**Hand-over note: visit to a group of science centres and technical colleges**

They want a humanoid service robot on wheels to greet visitors, guide them and serve as a teaching aid. It has a chest touch screen, a head that turns and nods, and two six-axis arms with five-fingered hands. It should talk, read QR codes, project pictures, and notice people and furniture close by. Students will repair it in a plain workshop with hand tools.

- Volume: 20 a year.
- Height 1.3 to 1.65 m. It must drive through aisles 600 mm wide. Two people lift it: 45 kg at most.
- Screen centre 0.9 to 1.25 m above the floor. Their software runs on a 9 inch panel, 212 x 126 x 9 mm.
- Payload 0.2 kg in each hand, held at any arm position.
- Guiding speed at least 0.6 m/s.
- Power: 25.6 V battery, to suit their chargers. 4 hours at an average of 90 W.
- Dry indoor floors, ramps of 1:20, cable strips 5 mm high.
- Children lean on things. A push of 40 N at shoulder height, from any side, must not tip it.
- Emergency stop to ISO 13850, category 0. Afterwards a raised arm must not drop on anybody, and staff must be able to push the robot away.
- The look matters: smooth and white, no seam across the lower body, and nothing for feet or hems to catch on.
- Cost aim: 14,000 euros to build, and no more than 5,000 euros of tooling in all.

We assemble in our own shop, which has the usual saws, lathes, mills, a paint booth and an electronics bench. Our regular suppliers cover castings, forgings, extrusions, sheet metal, gears, circuit boards, plating, rubber, glass fibre, and plastics by moulding, forming or printing.

## Design

**What the numbers ask**

I plan for 36 kg, or 353 N. A 1:20 ramp then needs 18 N of drive. The arm decides the joints. From shoulder roll axis to palm is 564 mm, so the payload asks 0.2 x 9.81 x 0.564 = 1.1 N m. I estimate the moving links at 1.4 kg, centred 0.24 m out, which adds 3.3 N m. Each shoulder axis must therefore hold 4.4 N m.

**Standing on three points**

Four wheels on a rigid plate would let a driven wheel lose its load when one caster climbs a 5 mm strip. I put two 130 mm hub motors in front and two 63 mm casters behind, on a rocker that swings 2.5 degrees each way. With the casters swung forward, each driven wheel still carries 353 x 136 / 253 / 2 = 95 N. At 620 degrees a second the wheels give 0.7 m/s.

Three points tip easily sideways, so seven ball rollers stand round the edge, 8.2 mm above the floor. The nearest tipping line between them is 195 mm from the estimated centre of mass: 353 x 0.195 / 1.19 = 58 N at the shoulder, and about 50 N once the lean is counted. Lower rollers would catch sooner, but would strike the strips.

The chassis is 6.35 mm laser-cut steel, thick enough to be tapped directly. The rocker is 12.7 mm aluminium on an 8 mm pin in two pillow blocks.

**A seamless bell**

The skirt is 512 x 497 x 761 mm, too large for the usual nylon powder printer. Bonded sections or formed halves would have long filled joints, which may crack and show when feet knock against them, and an injection tool of this size would far exceed 5,000 euros. I have it rotation-moulded in PA6 with a 5 mm wall, in a cast mould, then routed open.

A rotation-moulded wall varies, so the printed PA12 frames sit on a 1.5 mm adhesive bed. The hatches are screwed to these frames, not to the moulding.

**Spine and torso**

The brief asks for no waist movement. Two sawn 20 x 40 mm slotted profiles run from the chassis up to a plate under the shoulders. The torso hangs on them, while the skirt stands on steel hangers at the chassis' edge. Load-bearing shells would save the profiles, but the robot could then not be opened while it stands.

Front and back shells are PA12, 3.5 mm thick. Each is pegged and bonded from three prints, filled and painted as one. At 20 a year this needs no tool. The screen sits in a pod, its centre 1,093 mm high, behind a bezel milled from ABS sheet.

**Five leads through a loaded shoulder**

A direct servo of 5.3 N m would hold the pitch axis, but its shaft would sit where the arm's leads have to pass. Leads outside the joint would loop through 180 degrees in reach of children. So the spindle is hollow, with a 17 mm bore; the largest plug needs 14.6 mm.

A smaller servo beside it, rated 3.5 N m, drives through 32 and 58 teeth of module 1.5. At 95 % efficiency that gives 6.0 N m. From stop to stop the servo turns 344 degrees, so its absolute encoder never loses count.

A printed housing alone would not hold the gear centres. One milled aluminium carrier has both bores, 67.5 mm apart, and the pinion runs in its own bearing. The spindle's two 6805 bearings are 28 mm apart. With the arm out sideways they see about 6.5 N m, or 230 N each, far below their rating. Spindle, sleeve and gears are turned aluminium; the gears are hobbed and hard-anodised.

Roll is direct, 5.3 N m against 4.4, with the servo held between two printed cheeks.

**One turning joint, used five times**

Upper arms, forearms and neck all turn on the same joint: a 1.3 N m servo with a double-row 3805 bearing in front of its horn. The bearing takes the limb's bending moment, and the servo gives only torque. Journal and disc are common to all five. The ring is aluminium in the upper arms and neck, and acetal in the forearms.

**Elbow, wrist and fingers**

With the forearm level, the elbow needs about 1.3 N m and has 3.5. The wrist needs 0.24 and has 0.4; its fork is bent aluminium.

Servos in the finger joints would make the fingers too thick, so five small ones lie in each palm. A drum of 2 mm radius pulls tendons over a 5 mm pulley: 0.05 x 0.9 x 5 / 2 = 0.11 N m at the knuckle. Crossed cords make the fingertip follow. Palms, finger links and the larger arm pieces are PA12 prints, because their pockets and slanting tendon ways would be costly to machine.

**Power and stopping**

A 25.6 V, 15 Ah battery holds 384 Wh, which is 4.3 hours at 90 W. Three 20 A converters supply 12 V to the torso and to each arm. One arm draws 19.3 A if everything stalls, so a shared converter would not do.

The stop button works through a safety relay, without software. It closes the wheel brakes and cuts the drives. It also shorts the servo supplies, so that an arm turning its motors brakes itself. Holding brakes in every joint would be surer, but add mass and cost. A knob at the back opens the wheel brakes by Bowden cable.

From shoulder to forearm, and in the neck, each servo has its own lead and fuse, so students can trace a fault to one joint. Wrist and fingers share one fuse through the hand's controller. A comb on the spine takes the weight of the cables.

**Building and repair**

1. Spine, wheels, battery and electronics go on the chassis.
2. The skirt, already fitted out, is lowered over the spine.
3. Torso bracket, boards, shoulder drives, neck and front shell follow.
4. The arms are wired on the bench, then their plugs are fed through the spindles.
5. Head, back shell and hatches close it.

The back shell comes off with the arms in place and uncovers the torso's three boards. Ordinary screws and nuts hold most of what has to be serviced; ultrasonic sensors, eyes and microphone sit in hot-melt glue, which peels off.

**Check against the brief**

- Height: met, 1.5 m, between 1.3 and 1.65 m. Width: met, 512 mm for aisles of 600 mm. Mass: met, 36 kg planned of 45 kg allowed.
- Screen: met, centre at 1,093 mm, between 900 and 1,250 mm, pocket made for the given panel.
- Axes, hands and head movement: met.
- Speed: met, 0.7 m/s against 0.6 m/s.
- Payload at any position: to be tested. With the upper arm out level and the elbow bent square, the upper-arm twist needs about 1.3 N m, its whole rating. Long holds there may overheat it. A larger joint with the elbow's 3.5 N m servo must replace the shared one here, in a wider upper arm. Its current must be capped at the present servo's 2.3 A, or a stalled arm would overload its 20 A converter.
- Supply: voltage met, 25.6 V. The buyer must still tell us whether their chargers suit the socket: 29 V, at most 5 A, and a three-pin plug that links the third pin to minus. Otherwise the socket and its wiring must change.
- Running time: to be tested. A new battery gives 4.3 hours by its rated energy. Four hours use 94 % of it, so an aged one will fall short. It must grow to 20 Ah, about 1.3 kg more: at 80 % health, 512 x 0.8 / 90 = 4.6 hours.
- Ramps: met. The climb takes 18 N of the wheels' 92 N. The front rollers stand 98 mm ahead of the wheels and lose 4.9 of their 8.2 mm at the foot of a ramp.
- Cable strips: missed backwards, to be tested forwards. They pass under the rollers, but two casters that meet a 5 mm edge squarely from rest need about 141 x 0.64 = 90 N, and the wheels give 2 x 3 / 0.065 = 92 N. Backing up takes 163 x 0.64 = 104 N, so the hub motors must give 4 N m each, or 123 N, if the tyres grip.
- 40 N push: to be tested, estimated at about 50 N. From about 27 N a side push already makes it lean onto the rocker's buffer.
- Emergency stop: to be tested. The only button is on the back. Raised arms sink slowly instead of holding, and the rate depends on the servos. A second button must go on the front, both need the yellow background of ISO 13850, and if a sinking arm can hurt a child, the shoulders need holding brakes that still slip when somebody pushes the arm away.
- Pushing it away: met, by the release knob.
- Sensing: to be tested. Eight ultrasonic sensors look out 128 mm above the floor and may miss table tops. More of them must look out at table height, front and back.
- Speech, QR codes and projection: met, with bought units.
- Dry rooms: met; hatches and covers have no seals.
- Smooth lower body: met, if the line left by the two-part mould is sanded off before painting; the moulding has no joint, and hatches and panels leave gaps of 1 mm or less.
- Feet and hems: missed. The skirt ends 35 mm above the floor, so a toe or a long hem can get under it. A soft rubber lip must bring its edge down to 10 mm, which still clears strips and ramps; whether a trailing hem slips under it must be tried.
- Repair with hand tools: met for servos, boards and battery, which are held by screws. Bonded frames, sleeves and shells can only be replaced together with what they are bonded to.
- Cost and tooling: not costed. Parts, labour and skirt mould must be priced before release, against 14,000 euros to build and 5,000 for tooling. The cast skirt mould, the tool-free prints, the shared twist joint and the bought servos serve them.

**Open points**

The model that follows has none of these yet:

- Release waits for: front button, verdict on arm brakes, lip, higher sensors, upper-arm twist joints, hub motors, yellow button backgrounds, the buyer's charger data, costing.
- Can come later: the larger battery, if the chassis gets room and holes for its stops and strap before release, and a new 15 Ah one has by then run the robot for four hours.

design.py (build123d, millimetres) builds the pieces and their assembly, and ends with product, the parts list, where each made piece names the folder of its shop programs. Its other words: bodies: what moves as one, the first standing still; joins: how the copies of a body hold; joints: a tree, each at 0 in the pose drawn; couples: gears, screws, belts and cables; rolls: how it runs on the floor; cables: drawn only; order: each copy with the way it comes from, and how far; show: about six seconds of the product at work; along: threaded on before the wire is fixed; yearly: how many are made in a year; spec: the ratings, loads, sizes and flows of such a product; drives: what moves each axis; tools: tool points with their payload; tolerances: datums, sizes and fits that matter, by piece. Part 1 of 5:

FILE: design.py
"""Humanoid service robot with a chest screen: a wheeled base under a bell skirt, two arms of six axes with
five-fingered hands, and a head that turns and nods. It faces -y; its left hand is at +x.

Skirt, torso and head pieces are built in the robot's frame, arm pieces about the joint that carries them.
Sided pieces are built for the left side and mirrored.
"""

import math
from bisect import bisect
from contextlib import contextmanager
from functools import cache
from itertools import accumulate

from build123d import *


# ---------------------------------------------------------------- Sizes: skirt
# Rows of a sculpted body: z, half width, front y, back y, y of the widest line, fullness in front and behind (2 is an ellipse).

SKIRT = (
    (35, 247, -285, 189, -72, 2.8, 2.35), (52, 256, -296, 197, -72, 2.8, 2.4), (82, 256, -298, 199, -72, 2.8, 2.4),
    (128, 246, -291, 198, -70, 2.85, 2.4), (190, 227, -280, 189, -65, 2.9, 2.3), (260, 203, -268, 166, -61, 2.9, 2.2),
    (330, 181, -257, 129, -57, 2.9, 2.2), (410, 159, -239, 94, -51, 2.95, 2.2), (490, 144, -210, 75, -46, 3, 2.2),
    (580, 133, -170, 63, -42, 3.1, 2.3), (680, 127, -139, 54, -40, 3.3, 2.4), (765, 124, -123, 48, -38, 3.5, 2.5),
    (783, 121, -119, 45, -38, 3.5, 2.5), (792, 112, -110, 37, -38, 3.4, 2.5), (796, 98, -99, 26, -38, 3.2, 2.6))
SKIRT_WALL, SKIRT_FOOT = 5, 9  # and the radius of its lower edge
BOND, LAP, FRAME_DEPTH, HATCH_FRAME_DEPTH = 1.5, 10, 10, 13  # a bed of polyurethane adhesive, which takes up the wall's scatter; its width; the frames' depths
LIP, LIP_DEPTH, LIP_PLAY = 2.8, 2.5, 0.2  # a frame is located by a lip in the routed opening: width, depth under the skin, play
SEAM = 1.0  # the gap round a hatch or panel
WAIST_OPENING = ((-87, 87), (-90, 10), 36)  # x, y, corner radius
HATCH = ((-215, 373, 88), (-215, 247, 38), (-105, 211, 200), (58, 211, 68), (58, 373, 90))  # (y, z, corner radius)
HATCH_SCREWS, HATCH_SEAT = ((-148, 358), (-189, 330), (-186, 255), (-50, 224), (25, 332)), 7
HATCH_FINGER_HOLE = (4, 297, 22)  # y, z, diameter
HIP_X, HIP_Z, HIP_RADIUS = 69, 729, 20
HIP_SCREWS = ((-101, 780), (20, 780))  # (y, z)
GRILLE_SLOTS, GRILLE_TOP, GRILLE_PITCH, GRILLE_SLOT, GRILLE_HALF = 16, 664, 8.1, 3.175, (38.5, 45.5)
FLANK_GROOVES = (((-72, 698), (-95, 698), 6.35, 121.8),  # (y, z) of the ends, width, x of the floor
                 *(((y, 688), (y, 742), 1.587, 124) for y in (-62, -28)))  # these run on into the hip panel
PIN_HOLES, FLANK_PIN_HOLES = (12, 389, 2.5), ((-53, 612), (-34, 612))  # x, z, diameter; (y, z)
READER_Z, READER_WINDOW = 467, (26, 35)
READER_OPENING = ((-22, 22), (READER_Z - 25, READER_Z + 25), 9)  # x, z, corner radius
SONAR_Z, SONAR_CAN, SONAR_PITCH, SONAR_HOLE = 128, 16, 26, 16.272  # drill 41/64
SONAR_FRONT_X, SONAR_FLANK_Y = 122, (-187, -36)
SONAR_REAR_X = 140
REAR_PANEL, STOP_BUTTON_Z, START_BUTTON_AT = ((-55, 55), (545, 750), 14), 715, (20, 669)  # x and z; the brake release stands opposite
PROJECTOR_Z, REAR_VENTS = 575, range(602, 645, 7)
SOCKET_Z = 165
BATTERY_HATCH, BATTERY_HATCH_SCREWS, RAIL_LEDGE = ((-97, 97), (88, 306), 14), (45, 9), 17  # the screws by x and inset
BOTTOM_GAP, BOTTOM_CORNER = 10, 70  # the bottom's opening: its distance from the chassis, and its radius round a caster
BOTTOM_WHEEL_WAY = ((193, -233, 12), -150)  # its corner round a wheel, and the y at which it meets the flank

# ---------------------------------------------------------------- Sizes: torso

TORSO = (
    (834, 102, -129, 38, -50, 2.2, 2.3), (858, 110, -134, 44, -50, 2.2, 2.3), (885, 113, -134, 46, -50, 2.2, 2.3),
    (920, 109, -128, 45, -48, 2.15, 2.3), (965, 105, -122, 44, -44, 2.15, 2.3), (1020, 109, -112, 50, -34, 2.25, 2.3),
    (1080, 116, -101, 59, -20, 2.5, 2.4), (1130, 121, -92, 66, -10, 2.8, 2.7), (1168, 126, -84, 69, -4, 3, 3.1),
    (1200, 128, -70, 66, -1, 3.2, 3.3), (1225, 126, -54, 53, 0, 3.2, 3.3), (1240, 117, -38, 39, 0, 3, 3),
    (1248, 92, -28, 30, 0, 2.6, 2.6), (1256, 52, -20, 22, 0, 2.2, 2.2))
COLLAR = ((1196, 56, -69, 46, 0, 1.7, 2.2), (1222, 55, -60, 46, 0, 1.7, 2.2), (1252, 51, -50, 44, 0, 1.8, 2.2), (1288, 47, -45, 42, 0, 1.9, 2.2))
COLLAR_TOP = ((-60, 1255), (-20, 1272), (50, 1283))  # (y, z)
TORSO_WALL = 3.5
TORSO_SPLIT_Z, BACK_SPLIT_Z = 1000, 1140  # with a third along the pod's top, bonded seams by which each shell fits the printer
LEDGE, LEDGE_T, PEG, PEG_INSET = 12, 4, 5, 7.5  # behind each bonded seam: a ledge's depth under the skin and its height, and the pegs in it
PEG_ANGLES, PEG_SLOT = (0, 50, -50), 1.2  # and the travel of a peg in its slot
CHEST_LEDGE, CHEST_PEGS = (75, -66), (35, -72)  # x and y
TORSO_SEAM = ((-52, 820), (-52, 990), (0, 1084), (0, 1300))  # (y, z) between front and back
HEM = ((0, 837), (25, 842), (60, 857), (95, 868), (135, 882))  # (x, z)
CHEST_VEE = ((22, 1160), (37, 1200), (52, 1226), (68, 1246), (74, 1262))  # (x, z)
FLANK_PANEL = ((53, 914, 7), (130, 921, 0), (130, 998, 0), (53, 968, 12))  # (x, z, corner radius)
FLANK_SCREW, WAIST_TIE = (-66, 960), 892  # (y, z); z
BELLY_SCREWS = ((14, 966), (19, 885))  # (x, z)
SCREEN_AT, SCREEN_TILT = (0, -113, 1093.5), 11
BEZEL, BEZEL_T, BEZEL_RADIUS, SCREEN_WINDOW = (234, 157), 5, 9, (202, 115)
BEZEL_SCREWS, BEZEL_SINK, BEZEL_HEAD, BEZEL_EDGE = (64, 72), 1.5, 4.6, 3
WINDOW_CORNER = 2
SCREEN = (212, 126, 9)
SHOULDER_OPENING, PINION_OPENING, GUARD_T = 106, 64, 3.5

# ---------------------------------------------------------------- Sizes: head

HEAD = (
    (1295, 13, -87, -66, -77, 2.2, 2.1), (1299, 23, -90, -52, -70, 2.2, 2.1), (1307, 33, -91, -30, -60, 2.2, 2.1),
    (1320, 43, -90, 5, -43, 2.2, 2.1), (1340, 54, -89, 42, -28, 2.3, 2.1), (1365, 62, -89, 68, -16, 2.45, 2.1),
    (1390, 66, -89, 82, -6, 2.5, 2.2), (1415, 67, -89, 87, 1, 2.5, 2.2), (1440, 65, -84, 85, 4, 2.35, 2.2),
    (1465, 55, -69, 73, 6, 2.15, 2.2), (1482, 40, -45, 56, 7, 2, 2.1), (1493, 23, -19, 35, 8, 2, 2.1), (1497, 11, -5, 21, 8, 2, 2))
SKULL_WALL, TEMPLE_STEP, FACE_WALL = 4.6, 2, 4
FACE_SEAM_Y = -55
NOSE = ((1346, 0), (1351, 2.5), (1356, 11.5), (1361, 15), (1368, 13), (1380, 7), (1393, 2.5), (1408, 0))  # z, height
FACE_SWELLS = (  # x, z, reach across, reach up, height
    (11.5, 1357, 5.5, 5.5, 6.5), (0, 1338, 17, 4, 5.5), (0, 1329, 14, 4, 5), (0, 1321, 16, 3.5, -1), (0, 1309, 17, 9, 3.5),
    (27, 1390, 15, 14, -1.5), (37, 1363, 15, 14, 2), (24, 1411, 22, 6, 1))
EYE_X, EYE_Z, EYE, EYE_TURN = 28, 1389.5, (28, 27), 22
CAMERA_Z, MICROPHONE_X = 1435, -35
MOUTH = ((-22, 1335.5), (-12, 1333.8), (0, 1333.6), (12, 1333.8), (22, 1335.5))
BROW_LINE = ((0, 1418), (20, 1418), (34, 1419), (42, 1424), (44, 1434), (42, 1447), (39, 1464))  # (x, z)
JAW_LINE = ((0, 1305), (16, 1306), (27, 1311), (32, 1323), (35, 1338), (44, 1348), (58, 1352))
JAW_GILLS, JAW_DIMPLE = (((43.5, 1332), (37.5, 1320)), ((41, 1332), (35.3, 1320)), ((38.5, 1332), (33.1, 1320))), (33, 1314)
FACE_SCREWS = ((49, 1414), (48, 1378), (15, 1465))  # (x, z)
TEMPLE = ((-70, 1464, 0), (-48, 1461, 0), (-46, 1444, 4), (-17, 1435, 4), (-33, 1420, 20), (-40, 1398, 40), (-32, 1376, 20),
          (-9, 1362, 4), (14, 1375, 0), (45, 1375, 0), (45, 1280, 0), (-70, 1280, 0))  # (y, z, corner radius)
VENTS = ((1435, -27), (1427, -36), (1419, -41), (1411, -44), (1403, -45), (1395, -45), (1386, -44), (1378, -41), (1369, -31),
         (1360, -22), (1352, -27), (1344, -31))  # z, rear end
VENT_FRONT, VENT, VENT_SLOPE = -51, 2.8, 9
CROWN_GROOVES, CROWN_Z = (-14, -28, -40), 1471
SKULL_HEM = ((-58, 1305), (-23, 1320), (3, 1337), (10, 1351), (33, 1351), (42, 1378), (110, 1378))  # (y, z)
SKULL_DIMPLES = ((-27, 1413), (-31, 1398), (-26, 1382), (-26, 1329))  # (y, z): three round the ear, one behind the jaw
EAR_MARKS = (((-9, 1426), (-3, 1427.5), (4, 1427.5), (11, 1426)), ((-9, 1426), (-8, 1429), (-6, 1433)), ((11, 1426), (13, 1429), (15, 1433)),
             ((-6, 1371), (-8, 1368), (-10, 1365)), ((-15, 1375), (-17, 1372), (-19, 1369)))  # (y, z): a bracket above the ear, two ticks below it
EAR_AT, EAR_D, EAR_SEAT_X = (2, 1398), 50, 64.5

# ---------------------------------------------------------------- Sizes: fastenings and bought units

PILOT = {2.2: 1.7, 2.9: 2.3, 4.2: 3.3}  # for thread-forming screws
CLEAR = {2: 2.4, 2.2: 2.6, 2.5: 2.9, 2.9: 3.3, 3: 3.4, 4: 4.5, 4.2: 4.7, 5: 5.5}
HEAD_SINK, EAR_T, PANEL_T = 3, 2, 4
PLAY = 0.3  # round a bought unit in a printed pocket
FORK_PLAY, LEAD_IN = 0.1, 1  # on each side of a servo between two prongs, which its screws draw shut
RECESS_DEPTH, SPIGOT_PLAY = 2, 0.05  # the centring recess of a horn


class Servo:
    """A servo's case about its output axis z, the body toward -y; horn and idler on the two faces, tapped holes in the two sides."""

    def __init__(self, width, length, height, nose, face, horn, circle, thread, holes, side_y, side_z, side_thread, recess=0):
        self.width, self.length, self.height, self.nose, self.tail = width, length, height, nose, length - nose
        self.face, self.horn, self.circle, self.thread, self.holes = face, horn, circle, thread, holes
        self.side_y, self.side_z, self.side_thread, self.recess = side_y, side_z, side_thread, recess


ROLL = Servo(30, 65, 48, 15, 28, 27, 22, 2.5, 8, (-14, -42), (-12, 12), 2.5, 8)
LARGE = Servo(33.5, 58.5, 44, 13.75, 26, 27, 22, 2.5, 8, (-14, -38), (-12, 12), 2.5, 8)
MEDIUM = Servo(28.5, 46.5, 34, 11.25, 20, 21, 16, 2, 4, (-5, -29), (-6, 6), 2.5, 6)
SMALL = Servo(20, 34, 23, 9.5, 14.5, 17, 12, 2, 4, (-16,), (-6, 6), 2)
MICRO = Servo(7, 20, 16.6, 5, 11.5, 7, 0, 0, 0, (), (), 0)  # its horn is the tendon drum
NOSE_SCREWS = (8, 6)  # y and z, on the large servo
SERVO_GRIP, SMALL_GRIP, HORN_GAP, SOCKET_W, SOCKET_DEPTH = 4.5, 3.5, 0.2, 14, 4
BEARING_BORE, BEARING_D, BEARING_W, TWIST_BEARING_W = 25, 37, 7, 10  # 6805, and the double-row 3805
PINION_BEARING = (30, 42, 10)  # double-row 3806
RING_WALL, RING_SHOULDER = 1.9, 1.8  # the thickness of a bearing's rings, and the height of a shoulder that meets one
INNER_RING_D, SEAT_LIP_D = BEARING_BORE + 2 * RING_WALL, BEARING_D - 2 * RING_SHOULDER
SONAR_DEPTH, READER_DEPTH, SPEAKER_DEPTH, PROJECTOR_DEPTH = 13, 15, 26, 20  # behind the skin
READER_EARS = ((-25, 0), (25, 0))
SPEAKER_EARS = ((-56, -45), (56, -45), (-56, 45), (56, 45))
PROJECTOR_EARS = ((-36, 0), (36, 0))
CAMERA_EARS, CAMERA_DEPTH = ((-14, 0), (14, 0)), 14
STOP_D, STOP_DEPTH, STOP_KEY = 22, 36, (3, 12.8)  # its key against turning, by width and top: IEC 60947-5-1
START_BUTTON, RELEASE_KNOB = (16, 20, 5, 24), (16, 20, 12, 22)  # diameter, collar, height, depth
PANEL_HOLES = ((0, 20), (-36, 16), (36, 16))  # x and diameter: main switch, charging fuse, charging socket
PANEL_UNITS = ((26, 7, 30), (20, 10, 36), (20, 5, 20))  # their collars, heights and depths
HAND_BOARD, HAND_BOARD_EARS = ((20, 32), (18, 20, 5)), ((0, -13), (0, 13))  # its plate and its body
HEAD_BOARD, HEAD_BOARD_EARS = ((52, 22), (36, 18, 6)), ((-22, 0), (22, 0))

# ---------------------------------------------------------------- Sizes: base

CHASSIS_Z, CHASSIS_T, SHEET_T = 103, 6.35, 3.04
CHASSIS_TOP = CHASSIS_Z + CHASSIS_T
CHASSIS_X, CHASSIS_Y, QUARTER = 214, (-243, 156), (176, 80, 35)  # half width, front and back; a point and the heading of the slanted rear edge
CHASSIS_NOSE, WHEEL_ARCH = (110, -212), (144, -108)  # half width of the front edge and y of its corners; the corner of a wheel's notch
CHASSIS_WINDOWS = (((-76, 76), (10, 48)), ((-190, -128), (14, 44)), *(((s * a, s * b), y) for s in (1, -1) for a, b, y in ((36, 100, (102, 144)), (18, 62, (-198, -138)))))
HANGERS = ((80, CHASSIS_Y[0], -90), (CHASSIS_X, -62, 0), QUARTER, (0, CHASSIS_Y[1], 90))  # on the left half's edge: x, y, heading
HANGER_W, HANGER_T, HANGER_ENDS = 46, 4.76, (-31, 33)
HANGER_HOLES = ((-21, 22, 6), (19, 34, 5))  # above and below: x, pitch and diameter, wide enough to centre the skirt
# A ball roller under each hanger clears the floor by 8 and catches the robot when it is tilted; it takes 50 N at the shoulders, from any side, to tip it.
ROLLER_X, ROLLER, ROLLER_STUD, ROLLER_WAY = 21.5, (20, 22, 12, 17), (6, 12), 8  # diameter, height, ball and spanner flats; thread and length; the stud's hole in the skirt
GROMMET, GROMMET_Y = (30, 22, 34, 2), -62  # the plate's hole, its bore, and its lips
# Two driven wheels in front, and two casters on a rocker behind: the robot stands on three points, so both wheels keep their load on an uneven floor.
WHEEL_D, WHEEL_W, WHEEL_Y, WHEEL_CROWN = 130, 42, -166, 8
MOTOR_X, MOTOR_CIRCLE, MOTOR_PILOT, MOTOR_BRAKE, MOTOR_AXLE = 124, 38, 22, (56, 19), 15  # the brake's case is the motor's flange: diameter and length
WHEEL_MIDDLE, STATOR = MOTOR_BRAKE[1] + 1 + WHEEL_W / 2, (88, 22)  # from that flange; the stator inside the wheel
RELEASE_AT, RELEASE_ARM = (50, -14), 12  # where the brake's hand release takes its Bowden cable, behind and below the axle; the width of its arm
BOWDEN_BEND = 45  # the least radius in which that cable is laid
BRACKET_W, BRACKET_FOOT, BRACKET_SCREWS = 84, 52, ((-16, -42), (-32, 32))
CASTER_AT, CASTER_D, CASTER_W, CASTER_TRAIL, CASTER_HIGH = (100, 107), 63, 25, 20, 82
CASTER_PLATE, CASTER_HOLES, CASTER_T = 60, 46, 2.5
ROCKER_T, ROCKER_WAIST, ROCKER_PIN = 12.7, (70, 110), (8, 70)  # the waist by y; the pin's diameter and length
ROCKER_SWING, BUFFER, BUFFER_X = 2.5, (10, 3), 115  # degrees each way, to a rubber buffer: its diameter and height
PILLOW, PILLOW_RISE, PILLOW_PITCH, PILLOW_D, PILLOW_RING = (55, 13, 5), 15, 42, 27, (12, 15)  # pillow block KP08: foot, height of the axis, screws, housing, inner ring
BATTERY, BATTERY_Y, BATTERY_SOCKET = (181, 77, 167), 43, ((60, 29), (26, 13, 8))  # the shroud of its keyed socket: place and size
STRAP_T, STRAP_W, STRAP_FOOT, STRAP_HALF, STRAP_HOLE = 2, 38.1, 24, BATTERY[0] / 2 + PLAY, 6
BATTERY_STOP, BATTERY_STOP_SCREW = (110, 14), 45
BATTERY_PAD, STRAP_HIGH = (120, 36, 6), BATTERY[2] + 4  # the strap squeezes the foam by a third
DECK_POST, DECK_X, DECK_Y, DECK_T = 40, 168, (-250, -88), 4.76
DECK_Z = CHASSIS_TOP + DECK_POST
DECK_TOP = DECK_Z + DECK_T
DECK_POSTS = ((50, -232), (95, -118))
CASED_UNITS = {  # body, the screws' places along y, and where the copies stand
    "Computer": ((112, 112, 48), 64, [(0, -168, DECK_TOP)]),
    "Servo converter": ((62, 76, 36), 45, [(133, -143, DECK_TOP), (40, -168, CHASSIS_TOP), (-40, -168, CHASSIS_TOP)]),  # torso, left arm, right arm
    "Computer converter": ((50, 58, 30), 36, [(-137, -132, DECK_TOP)]),
    "Motor driver": ((56, 58, 22), 36, [(-92, -196, DECK_TOP)]),
    "Contactor": ((30, 34, 42), 24, [(82, -212, DECK_TOP)]),
    "Fuse block": ((50, 76, 30), 45, [(168, -56, CHASSIS_TOP)]),
    "Safety relay": ((24, 80, 70), 47, [(-160, -44, CHASSIS_TOP)]),
    "Brake relay": ((28, 28, 26), 20, [(124, -22, CHASSIS_TOP), (38, -39, CHASSIS_TOP), (-42, -39, CHASSIS_TOP)]),  # one for each servo converter
    "Main fuse": ((20, 36, 22), 25, [(155, 32, CHASSIS_TOP)]),
    "Charging diode": ((20, 36, 14), 25, [(182, 30, CHASSIS_TOP)])}
FINNED = ("Computer", "Servo converter", "Computer converter", "Motor driver")

# ---------------------------------------------------------------- Sizes: spine and shoulder drives

PROFILE, SLOT, SLOT_LIP, PROFILE_CORE = 20, 6.2, 1.8, 4.2  # slotted profile, 20 series with 6 mm slots
UPRIGHT_X, UPRIGHT_Y, UPRIGHT_TOP = 68, -40, 1061
CROSS_BAR_Z = 779
GUSSET, GUSSET_SCREWS = (84, 120, 27), (45, 100)  # length, height, foot
TOP_PLATE_T, TOP_PLATE_X, TOP_PLATE_Y, TOP_WINDOW = 4.76, 91, (-66, 29), ((-28, 28), (-46, 14), 8)
SHOULDER_Z, ARM_X = 1190, 184
MODULE, PINION_TEETH, GEAR_TEETH, BACKLASH = 1.5, 32, 58, 0.2  # from stop to stop the servo turns 344 degrees, within its encoder's one turn
PINION_Z = SHOULDER_Z - MODULE * (PINION_TEETH + GEAR_TEETH) / 2
HOUSING_X, HOUSING_Y, HOUSING_TOP = (47, 90), 25, 1215
HOUSING_HEEL, HOUSING_WEB = 33, (74, 29)  # x of the servo's wall; x and half width of the webs beside the carrier
HOUSING_FEET, HOUSING_PEGS, HOUSING_PEG = ((40, -20), (40, 20), (83, -4), (83, 21)), ((54, -14), (66, 16)), 6  # (x, y); the screws stand clear of the uprights
BRIDGE_SCREWS = (71, 19)
CARRIER_T, CARRIER_ENDS, CARRIER_WAIST, CARRIER_FILLET = 12.7, (48, 50), 17, 10  # the diameters round spindle and pinion, and the half width between
CARRIER_SCREWS, CARRIER_PLAY, FLOATING = (9, 1156.5), 0.05, {2.5: 3.2, 2.9: 3.7}  # y and z; on the sleeve; wide holes for what a spigot locates
INNER_BEARING_X, CLIP_T, CLIP_GROOVE = 55, 1.2, 23.9  # DIN 471 for 25
SPINDLE_X, SPINDLE_BORE, SPINDLE_FLANGE, SPINDLE_CIRCLE = (51, 92, 100, 115), 17, 50, 38  # end, flange from and to, end
PITCH_RANGE, STOP_RADIUS, STOP_RIB, STOP_BEYOND = (-30, 150), 35, 10, 11  # a screw head on the gear meets a rib 5 degrees past the range
SLEEVE_D, BORE_CHAMFER = 40, 0.8
GUARD_X, GUARD_SCREW, GUARD_POST = (110.3, 112.8), (22.5, 1142.5), 6.4  # the pinion's guard
GEAR_W, PINION_X, PINION_TEETH_FROM, PINION_W, PINION_BOSS = 10, 77, 21, 11.5, (40, 3.5)  # the pinion's heights count from the horn's face at PINION_X
PINION_CENTRE, PINION_SEAT, PINION_COUNTERBORE = (8, 10), 21.5, 5
DOWEL, DOWEL_PLAY, DOWEL_SLOT = (5, 26), 0.15, 1  # through the spindle's flange and the gear, reamed as a pair, into radial slots of the hub
SHOULDER_HUB_X, SHOULDER_HUB_D = 124, 93
CHEEK_Y, CHEEK_HIGH, CHEEK_END, CHEEK_DISC = (33, 47, 51), 29, 31, 42  # inner face, crown, disc
CHEEK_SCREWS, LUG_END = ((131, 147), 15), 153
CHEEK_WELL, HORN_THREAD = (9.5, 7), (4, 9)  # the well of the centre screw
BRACKET_Z, BRACKET_T, BRACKET_NUTS = (872, UPRIGHT_TOP), 5, (895, 1030)  # the torso bracket, which stops under the top plate
POD_TIE, POD_LUG = (107.5, -47, (1043, 1057)), (10, 5, 6)  # x, y and z of the screws in the pod's flank; the bracket's lug for them: thickness, and reach behind and below
BOARD, BOARD_HOLES, BOARD_Z, BOARD_RISE = (100, 84, 1.6), (45, 37), 928, 7
BOARD_CORNER, BOARD_HOLE = 3, 3.2
BOARD_PLUGS = {  # x, y and height of each plug
    "Shoulder left": (-24, 29, 12), "Neck yaw": (-8, 29, 12), "Neck pitch": (8, 29, 12), "Shoulder right": (24, 29, 12),
    "Bus left": (-36, 30.98, 12), "Bus right": (36, 30.98, 12), "Supply": (-8, 1, 14), "Controller": (21.62, -42, 8),
    "Front sensors": (2, -15.24, 10), "Rear sensors": (-10, -27.94, 10), "Stop signal": (37, -26.67, 10)}
ARM_BOARD, ARM_BOARD_HOLES, ARM_BOARD_AT = (52, 80, 1.6), (22, 36), (28, 1016)  # x and z
ARM_PLUGS = {  # x, y and height of each plug; the five outlets are Molex Micro-Fit 3.0, whose plugs pass the spindle's bore with their latches
    "roll": (12, -19, 17), "elbow": (12, -6, 17), "upper arm twist": (12, 5.5, 17), "forearm twist": (12, 17, 17), "hand": (12, 28.5, 17),
    "Bus": (11, -32.5, 12), "Supply": (-9, -27, 14)}
BACK_SCREW = (62, 1152)
LANE_Y, COMB_Z, COMB_W, COMB_GRIP = -28, 470, 12, 0.8  # a cable snaps past a throat of 0.8 diameters
LANES = {  # x and diameter of the cables up the spine
    "Rear sensors": (-52, 2.5), "Stop signal": (-46, 2.5), "Return right": (-39, 4), "Supply right": (-32, 4), "Camera": (-24, 3), "Head": (-17, 3),
    "Controller": (-10, 3), "Screen": (-1, 6), "Return": (9, 4), "Supply": (17, 4), "Return left": (25, 4), "Supply left": (32, 4),
    "Front sensors": (39, 2.5), "Stop button": (46, 5), "Start button": (53, 3)}

# ---------------------------------------------------------------- Sizes: arms; heights count down from the joint that carries the piece

SHOULDER_PITCH, FOREARM_TWIST = 3, 25
UPPER_ARM = ((-194.5, 36, -40, 40, 0, 2.5, 2.5), (-170, 35.5, -41.5, 41.5, 0, 2.8, 2.8), (-140, 33.5, -42.5, 42.5, 0, 3.3, 3.3),
             (-110, 32, -41.5, 41.5, 0, 3.9, 3.9), (-85, 32, -40, 40, 0, 4.4, 4.4), (-33, 32, -40, 40, 0, 5, 5))
ARM_WALL, ARM_PANEL = 3, (29, 44, -85)  # half width, depth, lower edge
ARM_SCREWS, CORE_Y = (9.5, (-95, -143)), 30
TWIST_RING, FOREARM_RING = (59, 10), (63, 19)  # diameter, height
RING_CIRCLE, RING_SEAT, RING_HEAD, RING_EDGE, APRON_BORE = 50, 6, 6.5, 0.4, 57
HORN_DISC_T, TWIST_GAP = 1.52, 1
BEARING_RISE, RING_NIP, JOURNAL_NIP = 2, 0.2, 0.1  # the bearing stands out of its ring; ring and journal stop short, and so clamp it
HORN_Z, JOURNAL_TOP = BEARING_RISE + HORN_DISC_T, BEARING_RISE - JOURNAL_NIP
JOURNAL_BORE, JOURNAL_FLOOR, JOURNAL_SHANK = 20.5, 4, (-11, -29)  # the shank is bonded into the piece that turns
JOURNAL_KEY = (18, -25, 3)  # a screw across the shank clocks and keeps that piece: radius of its seat, z, and the hole for its tip
CABLE_WAY, RING_SWING, BRACKET_SWING = 6.35, 26, 62  # the slots in which the leads swing, and their half angles; they pass a plug of 13 x 4.5
RING_MOUTH, BRACKET_MOUTH, SWING_DEPTH, SWING_RAMP = 1, 1.5, 20, 7  # the radii of the edges that turn past each other; the depth of the bracket's slot, and the ramp below it
TWIST_RANGE, TWIST_BEYOND, TWIST_PIN, TWIST_GROOVE = 60, 5, (4, 16), (4.6, 6)  # a pin in the ring meets the end of a groove in the bracket 5 degrees past the range
FOREARM_WALL, FOREARM_LID, FOREARM_COLLAR = 2, 5, 38  # the lid carries the shell on the journal's collar
FOREARM_WINDOW, FOREARM_SCREWS, HAND_BOARD_AT = ((-13, 13), (-85, -33), 5), (-81, -37), (19, -59)  # x, z, corner radius; z; y and z
BUSH = (14, 3, 16, 6)  # a slit bush for a hole that passes a plug: hole, bore, flange, length
PRONG, SADDLE, YOKE_CLIP = 6.25, 3, (31, 23, -65)  # the prongs on the roll servo; the depth of a saddle on a horn's rim; where the hand's lead is clipped
UPPER_TWIST_Z, ELBOW_Z = -184.5, -262
CUFF = ((-226, 31, -29, 29, 0, 3.4, 3.4), (-220, 33.5, -33, 33, 0, 3, 3), (-210, 35.5, -38, 38, 0, 2.6, 2.6), (-195.5, 36, -40, 40, 0, 2.5, 2.5))
CUFF_SCREWS, CUFF_SEAT = (14, -201), 32  # x and z; y of the faces on which the cuff is screwed
STRAP_X, STRAP_R, LOWER_TWIST_Z = 32, 16, -86
YOKE = ((0, -26), (25, -26, 1), (25, -58, 90), (31, LOWER_TWIST_Z), (0, LOWER_TWIST_Z))  # radius, z, corner radius
FOREARM = ((-106, 21.5, -21.5, 21.5, 0, 2.3, 2.3), (-86, 25.5, -25.5, 25.5, 0, 2.2, 2.2), (-59, 29.5, -29.5, 29.5, 0, 2.1, 2.1),
           (-25, 32, -32, 32, 0, 2, 2), (0, 32, -32, 32, 0, 2, 2))
WRIST_Z, WRIST_W, WRIST_T, WRIST_DROP = -108, 24, 1.52, 17
WRIST_EAR, WRIST_HOLE, WRIST_WAY = (10, 6), 10, 7  # height and corner radius; the way of the leads and their plugs, lined by a collar of the palm
WRIST_FORK, PALM_HOLE = SMALL.face + FORK_PLAY, (-26, 3, 7)  # z, width and length of the slot in the palm's front edge
PALM_TOP = -WRIST_DROP - WRIST_T
PALM = ((-92, 7.5, -45.5, 16, -15, 5, 5), (-82, 9.5, -46.5, 17.5, -15, 4.4, 4.4), (-62, 11.5, -42, 19, -12, 3.6, 3.6),
        (-42, 12, -32, 19, -7, 3.2, 3.2), (-28, 12.5, -23, 18.5, -2, 3, 3), (PALM_TOP, 14.5, -19, 18, 0, 3, 3))
PALM_WALL, PALM_LEDGE, PALM_CORE = 2.2, 2, -7.6  # the last is the x at which the coring stops under the thumb
PALM_SCREWS, COVER_Z, COVER_SCREWS = ((7, -7), (7, 7)), (-85, -21), ((9, -32), (-14.7, -73))  # (x, y); z; (y, z)
KNUCKLE_Z, FINGER_Y = -92.5, {"index": -38, "middle": -22.5, "ring": -7, "little": 8.5}
FINGER_W, FINGER_T, TONGUE, FORK = 13, 12, 4.2, 8.4
PIN_D, PIN_EYE, KNUCKLE_PIN, LINK_PIN = 2, 2.4, 30, 12  # spring pins, dry in their seats
DIGIT_LINKS, TIP = {"thumb": 38, "index": 27, "middle": 27, "ring": 27, "little": 22}, 26
TENDON, TENDON_WAY, PULLEY_R, DRUM_R, GROOVE_END = 0.6, 1.3, 5, 2, -5.9  # radii to the tendon's middle
BOSS_R, CORD_Y = {"finger": 3.5, "thumb": 2.5}, 3.2  # two crossed cords run from fixed bosses at the knuckle to the tip's pulleys
ANCHOR_X, CLAMP_AT, CLAMP_HEAD = 1.5, (-3.8, -12.5), 4.8  # tendons and cords are drawn taut through a hole and clamped under a screw at (x, z)
GUIDED, GUIDE_DROP, GUIDE_T = ("index", "little"), 5, 1.8  # a rib under these drums spreads their tendons round the servo below
FINGER_PAD, PAD_AT = (7, 2), (-5.2, -19.5)  # diameter and thickness; x and z
FINGER_POSE = {"index": (0, 16), "middle": (0, 2), "ring": (0, 6), "little": (0, 6), "thumb": (-17, 12)}  # knuckle, middle joint
THUMB_AT, THUMB_SPLAY, THUMB_RANGE = (-16.5, -24, -38), 20, (-33, 12)
DRUMS = {"thumb": (-20, -36.5, -1), "index": (-32, -57.5, -1), "little": (10.5, -57.5, 1), "middle": (-22.5, -78.5, 1), "ring": (-7, -78.5, -1)}  # y, z, the way it faces

# ---------------------------------------------------------------- Sizes: neck

NECK_TWIST_Z, NECK_D, NECK_FLANGE = 1225, 43, (54, 1284, 1293)
NOD_AT = (0, -5, 1346)  # so far forward that the bowed head turns clear of the collar
HEAD_YOKE_X, HEAD_YOKE_SCREWS, HEAD_YOKE_T, HEAD_YOKE_BAR = 50, 7, 5.5, (12, 7)
NECK_DIMPLE = (30, 1311)  # y, z
NECK_BLOCK, NOD_FRAME = (19.5, (-20, 50)), (16.5, -23, 7, 6)  # half width and y
NOD_CORNER, NOD_DRIVER = 2, 4.5  # the radius in that frame, and the holes for the driver of the journal's screws

# ---------------------------------------------------------------- Helpers: sculpted bodies

UP, DOWN = (Align.CENTER, Align.CENTER, Align.MIN), (Align.CENTER, Align.CENTER, Align.MAX)
CUT, KEEP = Mode.SUBTRACT, Mode.INTERSECT
SIDES = (1, -1)


def eased(rows, count):
    """So many rows at even steps, on curves that pass through the given ones and never overshoot them."""
    steps = [math.hypot(b[0] - a[0], max(abs(v - u) for u, v in zip(a[1:4], b[1:4]))) for a, b in zip(rows, rows[1:])]
    rates = [[(v - u) / h for u, v in zip(a, b)] for a, b, h in zip(rows, rows[1:], steps)]
    slopes = [rates[0], *([2 * p * q / (p + q) if p * q > 0 else 0 for p, q in zip(a, b)] for a, b in zip(rates, rates[1:])), rates[-1]]
    run, out = [0, *accumulate(steps)], []
    for i in range(count):
        s = run[-1] * i / (count - 1)
        k = min(bisect(run, s) - 1, len(steps) - 1)
        t, h = (s - run[k]) / steps[k], steps[k]
        out.append(tuple((1 + 2 * t) * (1 - t) ** 2 * a + t * (1 - t) ** 2 * h * p + t * t * (3 - 2 * t) * b + t * t * (t - 1) * h * q
                         for a, b, p, q in zip(rows[k], rows[k + 1], slopes[k], slopes[k + 1])))
    return out


@cache
def fine(rows):
    return eased(rows, 300)


def row_at(rows, z):
    """The row at a height; beyond the ends, the end row."""
    table = fine(rows)
    k = min(max(bisect(table, (z,)), 1), len(table) - 1)
    t = min(max((z - table[k - 1][0]) / (table[k][0] - table[k - 1][0]), 0), 1)
    return (z, *(a + (b - a) * t for a, b in zip(table[k - 1][1:], table[k][1:])))


@cache
def inset(rows, wall, lid=False):
    """The rows of the room behind a wall. It runs 1 past the open ends; with lid, the top is closed."""
    low, high = rows[0][0] - 1, rows[-1][0] + (-wall if lid else 1)
    out = []
    for row in eased(rows, 60):
        z = low + (row[0] - rows[0][0]) * (high - low) / (rows[-1][0] - rows[0][0])
        near = [(row_at(rows, z + wall * math.sin(a)), wall * math.cos(a)) for a in (math.radians(k) for k in range(-88, 89, 4))]
        out.append((z, min(r[1] - w for r, w in near), max(r[2] + w for r, w in near), min(r[3] - w for r, w in near), *row_at(rows, z)[4:]))
    return tuple(out)


def rim_point(row, angle):
    """The point of a row's outline at an angle from straight ahead, toward +x."""
    z, half, front, back, widest, full_front, full_back = row
    s, c = math.sin(angle), math.cos(angle)
    depth, full = (widest - front, full_front) if c > 0 else (back - widest, full_back)
    reach = (abs(s) ** full + abs(c) ** full) ** (-1 / full)
    return Vector(half * s * reach, widest - depth * c * reach, z)


def lofted(outlines):
    """A smooth solid through closed outlines of equally many points."""
    knots = list(range(len(outlines[0]) + 1))
    return Solid.make_loft([Wire([Edge.make_spline(points, periodic=True, parameters=knots)]) for points in outlines])


@cache
def body(rows, wall=0, lid=False, count=22, around=28):
    """The solid through rows (z, half width, front y, back y, widest y, fullness in front, fullness behind), or the room behind its wall."""
    angles = [math.pi + 2 * math.pi * k / around for k in range(around)]
    return lofted([[rim_point(row, a) for a in angles] for row in eased(inset(rows, wall, lid) if wall else rows, count)])


def skin_x(rows, y, z):
    _, half, front, back, widest, full_front, full_back = row_at(rows, z)
    depth, full = (widest - front, full_front) if y < widest else (back - widest, full_back)
    return half * (1 - (abs(y - widest) / depth) ** full) ** (1 / full)


def skin_y(rows, x, z, rear=False):
    _, half, front, back, widest, full_front, full_back = row_at(rows, z)
    depth, full = (back - widest, full_back) if rear else (front - widest, full_front)
    return widest + depth * (1 - (abs(x) / half) ** full) ** (1 / full)


def facing(point, way, level=None):
    """A place with its z along way; its x is level, unless given."""
    way = Vector(way)
    across = level or (Vector(0, 0, 1).cross(way) if math.hypot(way.X, way.Y) > 1e-6 else Vector(1, 0, 0))
    return Location(Plane(origin=point, x_dir=across, z_dir=way))


def on_flank(rows, y, z, level=False):
    """The place on the left flank of a body, its z pointing out."""
    rise = 0 if level else skin_x(rows, y, z - 1) - skin_x(rows, y, z + 1)
    return facing((skin_x(rows, y, z), y, z), (2, skin_x(rows, y - 1, z) - skin_x(rows, y + 1, z), rise))


def on_face(rows, x, z, rear=False, level=False):
    """The place on the front or the back of a body, its z pointing out."""
    rise = 0 if level else skin_y(rows, x, z - 1, rear) - skin_y(rows, x, z + 1, rear)
    way = Vector(skin_y(rows, x - 1, z, rear) - skin_y(rows, x + 1, z, rear), 2, rise)
    return facing((x, skin_y(rows, x, z, rear), z), way if rear else -way)


# ---------------------------------------------------------------- Helpers: places and features


def way_of(place):
    return Plane(place).z_dir


def opposite(place):
    """The place of the mirror image, for a piece that is mirrored, or symmetric, about its own YZ plane."""
    plane = Plane(place)
    o, x, z = plane.origin, plane.x_dir, plane.z_dir
    return Location(Plane(origin=(-o.X, o.Y, o.Z), x_dir=(x.X, -x.Y, -x.Z), z_dir=(-z.X, z.Y, z.Z)))


def both(places):
    return [*places, *map(opposite, places)]


def sunk(places, depth):
    return [place * Pos(0, 0, -depth) for place in places]


def circle_of(place, diameter, count, start=45):
    return [place * Rot(0, 0, start + 360 * k / count) * Pos(diameter / 2, 0, 0) for k in range(count)]


def grid_of(place, xs, ys):
    return [place * Pos(x, y, 0) for x in xs for y in ys]


def slab(x, y, z):
    """The box between two values on each axis."""
    (x0, x1), (y0, y1), (z0, z1) = sorted(x), sorted(y), sorted(z)
    return Solid.make_box(x1 - x0, y1 - y0, z1 - z0, Plane(origin=(x0, y0, z0)))


def rods(places, d, top, bottom):
    """A cylinder on the z axis of each place, between two heights."""
    return [Solid.make_cylinder(d / 2, top - bottom, Plane(place * Pos(0, 0, bottom))) for place in places]


def blocks(places, x, y, z):
    return [place * slab(x, y, z) for place in places]


def screw_ways(places, d, grip, head=0, above=30):
    """Clearance holes under the screw heads at these places, with counterbores for the heads."""
    return rods(places, d, 0.5, -grip - 0.5) + (rods(places, head, above, 0) if head else [])


def rounded(corners, radius=0):
    """The face inside corners (u, v), or (u, v, radius of its own)."""
    face = Face(Wire.make_polygon([(u, v, 0) for u, v, *_ in corners]))
    for u, v, *own in corners:
        if r := own[0] if own else radius:
            face = face.fillet_2d(r, [face.vertices().sort_by_distance((u, v, 0))[0]])
    return face


def pad(u, v, radius):
    """A rectangle with round corners between two values of u and of v."""
    return rounded([(u[0], v[0]), (u[1], v[0]), (u[1], v[1]), (u[0], v[1])], radius)


def slit(start, end, width):
    """A slot between the middles of its round ends."""
    with BuildSketch(mode=Mode.PRIVATE) as outline:
        SlotCenterPoint((Vector(start) + Vector(end)) / 2, end, width)
    return outline.face()


def disc(u, v, d):
    return Face(Wire.make_circle(d / 2, Plane(origin=(u, v, 0))))


def grown(points, by):
    """Points of an anticlockwise outline, moved outward; for an open line, to its right."""
    out = []
    for k, (u, v) in enumerate(points):
        a, b = points[max(k - 1, 0)], points[min(k + 1, len(points) - 1)]
        way = Vector(b[1] - a[1], a[0] - b[0]).normalized()
        out.append((u + by * way.X, v + by * way.Y))
    return out


def stroke(points, width):
    """A narrow face along a smooth line."""
    left, right = ([Vector(u, v, 0) for u, v in grown(points, s * width / 2)] for s in SIDES)
    return Face(Wire([Edge.make_spline(left), Edge.make_line(left[-1], right[-1]), Edge.make_spline(right[::-1]), Edge.make_line(right[0], left[0])]))


def along_x(face, x0, x1):
    """The prism of a face drawn in (y, z)."""
    return Solid.extrude(Plane.YZ.offset(x0) * face, (x1 - x0, 0, 0))


def along_y(face, y0, y1):
    """The prism of a face drawn in (x, z)."""
    return Solid.extrude(Plane.XZ.offset(-y0) * face, (0, y1 - y0, 0))


def along_z(face, z0, z1):
    return Solid.extrude(Plane.XY.offset(z0) * face, (0, 0, z1 - z0))


def turned(profile):
    """The solid of revolution about z of corners (radius, z)."""
    return Solid.revolve(Plane.XZ * rounded(profile), 360, Axis.Z)


def flipped(shape):
    return shape.mirror(Plane.YZ)


def paired(shapes):
    return [*shapes, *map(flipped, shapes)]


def largest(part):
    """The piece without the offcuts that a cut has left."""
    return max(part.solids(), key=lambda solid: solid.volume)


# ---------------------------------------------------------------- Standard parts

CAP_HEADS = {2: (3.8, 2, 1.5), 2.5: (4.5, 2.5, 2), 3: (5.5, 3, 2.5), 4: (7, 4, 3), 5: (8.5, 5, 4)}  # ISO 4762: diameter, height, key
PAN_HEADS = {2: (4, 1.6), 2.2: (4.2, 1.8), 2.9: (5.5, 2.4), 4.2: (8, 3.4)}


@cache
def make_cap_screw(d, length):
    head, high, key = CAP_HEADS[d]
    with BuildPart() as screw:
        add(turned([(0, -length), (0.38 * d, -length), (d / 2, 0.12 * d - length), (d / 2, 0), (head / 2, 0), (head / 2, 0.9 * high),
                    (0.46 * head, high), (0, high)]))
        with BuildSketch(Plane.XY.offset(high)):
            RegularPolygon(key / 2, 6, major_radius=False)
        extrude(amount=-0.55 * high, mode=CUT)
    return screw.part


@cache
def make_pan_screw(d, length, point=0.4):
    """With a cross recess; a tapping screw has a long point."""
    head, high = PAN_HEADS[d]
    with BuildPart() as screw:
        add(turned([(0, -length), ((0.5 - point) * d, -length), (d / 2, 2 * point * d - length), (d / 2, 0), (head / 2, 0), (head / 2, 0.55 * high),
                    (0.33 * head, high), (0, high)]))
        with Locations((0, 0, high), Pos(0, 0, high) * Rot(0, 0, 90)):
            Box(0.55 * head, 0.13 * head, high, mode=CUT)
    return screw.part


@cache
def make_tube(d, bore, z0, z1):
    """Inserts, pads, the bearings' inner rings and the microphone."""
    with BuildPart() as tube:
        with Locations((0, 0, z0)):
            Cylinder(d / 2, z1 - z0, align=UP)
            if bore:
                Cylinder(bore / 2, z1 - z0, align=UP, mode=CUT)
    return tube.part


@cache
def make_pin(d, length, edge):
    with BuildPart() as pin:
        Cylinder(d / 2, length, align=UP)
        chamfer(pin.edges().filter_by(GeomType.CIRCLE), edge)
    return pin.part


@cache
def make_outer_ring(bore, d, width):
    with BuildPart() as ring:
        lip, outer, inner = d / 2 - RING_WALL, d / 2, bore / 2 + RING_WALL + 0.1
        add(turned([(lip, 0), (outer, 0), (outer, width), (lip, width), (lip, width - 0.3), (inner, width - 0.3), (inner, 0.3), (lip, 0.3)]))
    return ring.part


def make_inner_ring(bore, width):
    return make_tube(bore + 2 * RING_WALL, bore, 0, width)


@cache
def make_circlip():
    with BuildPart() as clip:
        with BuildSketch():
            with Locations((0.6, 0)):
                Circle(CLIP_GROOVE / 2 + 2.4)
            with Locations((-14, 0)):
                RectangleRounded(5, 10, 1.5)
            Circle(CLIP_GROOVE / 2, mode=CUT)
            with Locations((-14, 0)):
                Rectangle(8, 1.5, mode=CUT)
        extrude(amount=CLIP_T)
    return clip.part


@cache
def make_slot_nut():
    """Its shoulders bear on z = 0, behind the lips of the slot; a sprung ball on the slot's floor keeps it where it is put."""
    with BuildPart() as nut:
        add(along_y(rounded([(-2.9, 1.2), (2.9, 1.2), (2.9, 0), (5, 0), (5, -1.4), (2.9, -3.4), (-2.9, -3.4), (-5, -1.4), (-5, 0), (-2.9, 0)]), -5,
                    8))
        with Locations((0, 5.5, -2.8)):
            Sphere(1.5)
        Cylinder(2.5, 10, mode=CUT)
    return nut.part


# ---------------------------------------------------------------- Bought units


def side_holes(servo, side=1):
    """The mouths of the tapped holes in one side of a servo, their z pointing out."""
    return [facing((side * servo.width / 2, y, z), (side, 0, 0)) for y in servo.side_y for z in servo.side_z]


def horn_holes(servo, side=1, count=None):
    """The mouths of the tapped holes in the horn (1) or the idler (-1)."""
    return circle_of(facing((0, 0, side * servo.face), (0, 0, side)), servo.circle, count or servo.holes)


shaft_end = Pos(0, 0, ROLL.face - RECESS_DEPTH)


@cache
def make_servo_case(servo):
    with BuildPart() as case:
        with BuildSketch():
            with Locations((0, servo.nose - servo.length / 2)):
                RectangleRounded(servo.width, servo.length, servo.width / 10)
        extrude(amount=servo.height / 2, both=True)
        if servo is MICRO:
            add(rods([Location()], 3.1, 10, 3), mode=CUT)
        else:
            chamfer(case.edges().group_by(Axis.Z)[0] + case.edges().group_by(Axis.Z)[-1], 0.6)
            Cylinder(4.05, servo.height, mode=CUT)
            add(slab((-SOCKET_W / 2, SOCKET_W / 2), (-servo.length, -servo.horn / 2 - 1), (-servo.height, SOCKET_DEPTH - servo.height / 2)), mode=CUT)  # the socket for power and bus
            add(rods(side_holes(servo) + side_holes(servo, -1), servo.side_thread, 0, -5), mode=CUT)
        if servo is LARGE:  # two sunk screw heads in each side of its nose
            heads = [facing((s * servo.width / 2, NOSE_SCREWS[0], t * NOSE_SCREWS[1]), (s, 0, 0)) for s in SIDES for t in SIDES]
            add(rods(heads, PAN_HEADS[2][0] + 2 * PLAY, 0, -PAN_HEADS[2][1]), mode=CUT)
            add([head * make_pan_screw(2, 4, 0.1) for head in sunk(heads, PAN_HEADS[2][1])])
    return case.part


@cache
def make_servo_output(servo):
    inner, r, face = servo.height / 2 + HORN_GAP, servo.horn / 2, servo.face
    with BuildPart() as output:
        if servo is MICRO:
            core = DRUM_R - TENDON / 2
            add(turned([(0, 3.2), (1.5, 3.2), (1.5, inner), (r, inner), (r, inner + 0.6), (core, inner + 0.6), (core, face - 0.6), (r, face - 0.6),
                        (r, face), (0, face)]))
        else:
            half = [(4, inner), (r, inner), (r, face - 0.4), (r - 0.4, face), (0, face)]
            add(turned([*((u, -z) for u, z in half[::-1]), *half]))
            add(rods(horn_holes(servo) + horn_holes(servo, -1), servo.thread, 0, inner - face), mode=CUT)
            if servo.recess:
                add(rods([Location()], servo.recess, face, face - RECESS_DEPTH), mode=CUT)
            if servo is ROLL:
                add(rods([shaft_end], HORN_THREAD[0], 0, -HORN_THREAD[1]), mode=CUT)
    return output.part

@cache
def make_hub_motor():
    """The part that stands still: its flange is z = 0, and the wheel runs on its axle in two ball bearings."""
    (d, length), axle, end = MOTOR_BRAKE, MOTOR_AXLE / 2, WHEEL_MIDDLE + WHEEL_W / 2 - 6
    r, near, far = STATOR[0] / 2, *(WHEEL_MIDDLE - s * STATOR[1] / 2 for s in SIDES)
    with BuildPart() as motor:
        add(turned([(0, -2.5), (MOTOR_PILOT / 2 - 0.5, -2.5), (MOTOR_PILOT / 2, -2), (MOTOR_PILOT / 2, 0), (d / 2, 0), (d / 2, length), (axle, length),
                    (axle, near), (r, near), (r, far), (axle, far), (axle, end), (0, end)]))
        add(along_z(slit((d / 4, RELEASE_AT[1]), RELEASE_AT, RELEASE_ARM), 0, RELEASE_ARM))  # the hand release; its lever is not drawn apart
        add(rods(circle_of(Location(), MOTOR_CIRCLE, 4), 5, 10, 0), mode=CUT)
    return motor.part


@cache
def make_hub_motor_wheel():
    bore, inner, outer = MOTOR_AXLE / 2 + 0.03, WHEEL_MIDDLE - WHEEL_W / 2, WHEEL_MIDDLE + WHEEL_W / 2
    with BuildPart() as wheel:
        add(turned([(bore, inner), (WHEEL_D / 2, inner, WHEEL_CROWN), (WHEEL_D / 2, outer, WHEEL_CROWN), (50, outer), (48, outer - 2), (0, outer - 2),
                    (0, outer - 5.9), (bore, outer - 5.9)]))
        with Locations((0, 0, WHEEL_MIDDLE)):
            Cylinder(STATOR[0] / 2 + 0.5, STATOR[1] + 1, mode=CUT)
    return wheel.part


@cache
def make_cable_bush():
    hole, bore, flange, length = BUSH
    with BuildPart() as bush:
        add(turned([(bore / 2, -length), (hole / 2, -length), (hole / 2, 0), (flange / 2, 0), (flange / 2, 1), (bore / 2, 1)]))
    return bush.part


@cache
def make_grommet():
    hole, bore, lip, high = GROMMET
    with BuildPart() as grommet:
        add(turned([(bore / 2, -high, 1), (lip / 2, -high, 1), (lip / 2, 0), (hole / 2, 0), (hole / 2, CHASSIS_T), (lip / 2, CHASSIS_T),
                    (lip / 2, CHASSIS_T + high, 1), (bore / 2, CHASSIS_T + high, 1)]))
    return grommet.part


@cache
def make_caster_plate():
    with BuildPart() as plate:
        with BuildSketch():
            RectangleRounded(CASTER_PLATE, CASTER_PLATE, 5)
            with GridLocations(CASTER_HOLES, CASTER_HOLES, 2, 2):
                Circle(3, mode=CUT)
        extrude(amount=-CASTER_T)
        add(turned([(0, -1), (22, -1), (22, -9), (5, -9), (5, -14.2), (9, -14.2), (9, -16), (0, -16)]))
    return plate.part


@cache
def make_caster_fork():
    axle = (CASTER_TRAIL, CASTER_D / 2 - CASTER_HIGH)
    with BuildPart() as fork:
        add(along_x(rounded([(-20, -9.1), (20, -9.1), (axle[0] + 11, axle[1] - 9, 8), (axle[0] - 8, axle[1] - 9, 6)]), -16, 16))
        add(slab((-13.5, 13.5), (-50, 50), (-100, -14.1)), mode=CUT)
        Cylinder(5.05, 40, mode=CUT)
        add(along_x(disc(*axle, 8), -18, 18))
    return fork.part


@cache
def make_caster_wheel():
    with BuildPart() as wheel:
        half, rim = CASTER_W / 2, CASTER_D / 2 - 10
        add(turned([(4.05, -13.4), (9, -13.4), (9, -5), (rim, -5), (rim, -half), (CASTER_D / 2, -half, 6), (CASTER_D / 2, half, 6), (rim, half),
                    (rim, 5), (9, 5), (9, 13.4), (4.05, 13.4)]))
    return wheel.part


@cache
def make_pillow_block():
    """About its axis z, the foot toward +y."""
    length, width, foot = PILLOW
    with BuildPart() as block:
        with BuildSketch():
            Circle(PILLOW_D / 2)
            Rectangle(PILLOW_D, PILLOW_RISE, align=(Align.CENTER, Align.MIN))
            with Locations((0, PILLOW_RISE - foot / 2)):
                Rectangle(length, foot)
            Circle(PILLOW_RING[0] / 2 + 0.05, mode=CUT)
        extrude(amount=width / 2, both=True)
        add([along_y(disc(s * PILLOW_PITCH / 2, 0, 5), 0, PILLOW_RISE) for s in SIDES], mode=CUT)
    return block.part


def make_pillow_ring():
    return make_tube(PILLOW_RING[0], ROCKER_PIN[0], -PILLOW_RING[1] / 2, PILLOW_RING[1] / 2)


@cache
def make_ball_roller():
    """Its shoulder is z = 0, and its stud points toward -z."""
    # The ball is not drawn apart from its cup
    (d, high, ball, flats), (thread, length) = ROLLER, ROLLER_STUD
    with BuildPart() as roller:
        add(turned([(0, -length), (thread / 2 - 0.6, -length), (thread / 2, 0.6 - length), (thread / 2, 0), (d / 2, 0), (d / 2, high - 6), (d / 2 - 3, high - 3),
                    (0, high - 3)]))
        with Locations((0, 0, high - ball / 2)):
            Sphere(ball / 2)
        Box(flats, 2 * d, 4 * high, mode=KEEP)
    return roller.part


@cache
def make_battery():
    with BuildPart() as battery:
        Box(*BATTERY, align=UP)
        fillet(battery.edges().filter_by(Axis.Z), 5)
        chamfer(battery.edges().group_by(Axis.Z)[-1], 2)
        with Locations((*BATTERY_SOCKET[0], BATTERY[2])):
            Box(*BATTERY_SOCKET[1], align=UP)
    return battery.part


@cache
def make_cased_unit(name):
    """A cased unit with two ears."""
    (width, length, height), ear, _ = CASED_UNITS[name]
    with BuildPart() as unit:
        with BuildSketch():
            RectangleRounded(width, length, 4)
        extrude(amount=height)
        with BuildSketch():
            RectangleRounded(18, 2 * ear + 12, 4)
            with Locations((0, -ear), (0, ear)):
                Circle(CLEAR[4] / 2, mode=CUT)
        extrude(amount=EAR_T)
        if name in FINNED:
            with Locations((0, 0, height)):
                with GridLocations(8, 0, (width - 12) // 8, 1):
                    Box(4, length, 8, mode=CUT)
    return unit.part


def eared_unit(outline, ears, size, hole=2.9):
    """The plate and body of a unit that looks along +z and is screwed on from behind."""
    with BuildPart() as unit:
        with BuildSketch():
            RectangleRounded(*outline, 3)
            with Locations(*ears):
                Circle(CLEAR[hole] / 2, mode=CUT)
        extrude(amount=-EAR_T)
        Box(*size, align=DOWN)
    return unit.part


@cache
def make_loudspeaker():
    with BuildPart() as speaker:
        add(eared_unit((124, 104), SPEAKER_EARS, (90, 90, 6)))
        add(turned([(0, -5), (44, -5), (24, -26), (32, -26), (32, -44), (0, -44)]))
        add(turned([(0, 1), (41, 1), (41, 0), (14, -16), (4, -12), (0, -12)]), mode=CUT)
    return speaker.part


@cache
def make_code_reader():
    with BuildPart() as reader:
        add(eared_unit((60, 46), READER_EARS, (38, 44, 24)))
        with Locations((0, 7)):
            Cylinder(5, 3, align=UP)
        with Locations((0, -8)):
            Box(18, 7, 2, align=UP)
    return reader.part


@cache
def make_projector():
    with BuildPart() as projector:
        add(eared_unit((84, 44), PROJECTOR_EARS, (60, 44, 36)))
        Cylinder(10, 12, align=UP)
    return projector.part


@cache
def make_camera():
    with BuildPart() as camera:
        add(eared_unit((35, 16), CAMERA_EARS, (18, 14, 5), 2.2))
        add(turned([(0, 0), (6, 0), (6, 4), (4, 4), (4, 10), (0, 10)]))
    return camera.part


@cache
def make_hand_controller():
    return eared_unit(HAND_BOARD[0], HAND_BOARD_EARS, HAND_BOARD[1], 2.2)


@cache
def make_head_controller():
    return eared_unit(HEAD_BOARD[0], HEAD_BOARD_EARS, HEAD_BOARD[1], 2.2)


@cache
def make_sonar():
    with BuildPart() as sonar:
        Box(45, 20, 1.6, align=DOWN)
        Box(30, 10, 4, align=DOWN)
        with Locations((-SONAR_PITCH / 2, 0), (SONAR_PITCH / 2, 0)):
            Cylinder(SONAR_CAN / 2, 12, align=UP)
        with Locations((-SONAR_PITCH / 2, 0, 12), (SONAR_PITCH / 2, 0, 12)):
            Cylinder(SONAR_CAN / 2 - 1.2, 2, align=DOWN, mode=CUT)
    return sonar.part


@cache
def make_panel_unit(d, collar, high, deep):
    """A switch, holder or socket for a round hole: its collar stands on z = 0."""
    with BuildPart() as unit:
        add(turned([(0, -deep), (d / 2 - 2, -deep), (d / 2 - 2, -12), (d / 2, -12), (d / 2, 0), (collar / 2, 0), (collar / 2, 2.5),
                    (d / 2 - 1.5, 2.5), (d / 2 - 1.5, high), (0, high)]))
    return unit.part


@cache
def make_stop_button():
    with BuildPart() as button:
        add(make_panel_unit(STOP_D, 30, 14, STOP_DEPTH))
        add(turned([(0, 14), (19, 14), (19, 22, 4), (5, 25), (0, 25)]))
        add(slab((-STOP_KEY[0] / 2, STOP_KEY[0] / 2), (0, STOP_KEY[1]), (-3, 0)))
    return button.part


@cache
def make_brake_release():
    """Pulled and turned, it locks, and holds both wheel brakes open."""
    high = RELEASE_KNOB[2]
    with BuildPart() as knob:
        add(make_panel_unit(*RELEASE_KNOB))
        add(turned([(0, high), (12, high, 1), (12, high + 8, 3), (0, high + 8)]))
    return knob.part


@cache
def make_panel_nut(d):
    with BuildPart() as nut:
        with BuildSketch():
            RegularPolygon(d / 2 + 2.5, 6, major_radius=False)
            Circle(d / 2, mode=CUT)
        extrude(amount=-3.5)
    return nut.part


@cache
def make_flat_unit(width, height, depth):
    """A display or a small module: its face is z = 0."""
    with BuildPart() as unit:
        Box(width, height, depth, align=DOWN)
    return unit.part



motor_place = facing((MOTOR_X + SHEET_T, WHEEL_Y, WHEEL_D / 2), (1, 0, 0))
caster_places = [Pos(s * CASTER_AT[0], CASTER_AT[1], CASTER_HIGH) for s in SIDES]
rocker_axis = facing((0, sum(ROCKER_WAIST) / 2, CHASSIS_Z - PILLOW_RISE), (0, -1, 0))
pillow_places = [rocker_axis * Pos(0, 0, s * (ROCKER_WAIST[1] - ROCKER_WAIST[0] + PILLOW_RING[1]) / 2) for s in SIDES]
pillow_screws = [p * facing((s * PILLOW_PITCH / 2, PILLOW_RISE - PILLOW[2], 0), (0, -1, 0)) for p in pillow_places for s in SIDES]
caster_screws = [p * Pos(0, 0, -CASTER_T) * Rot(180, 0, 0) for c in caster_places for p in grid_of(c, *[(-CASTER_HOLES / 2, CASTER_HOLES / 2)] * 2)]
bracket_screws = both([Pos(MOTOR_X + x, WHEEL_Y + y, CHASSIS_Z - SHEET_T) * Rot(180, 0, 0) for x in BRACKET_SCREWS[0] for y in BRACKET_SCREWS[1]])
upright_cores = [(s * UPRIGHT_X, UPRIGHT_Y + t * PROFILE / 2) for s in SIDES for t in SIDES]
post_spots = [(s * x, y) for x, y in DECK_POSTS for s in SIDES]
STRAP_SCREW = (STRAP_HALF + STRAP_T + STRAP_FOOT - 9, 11)
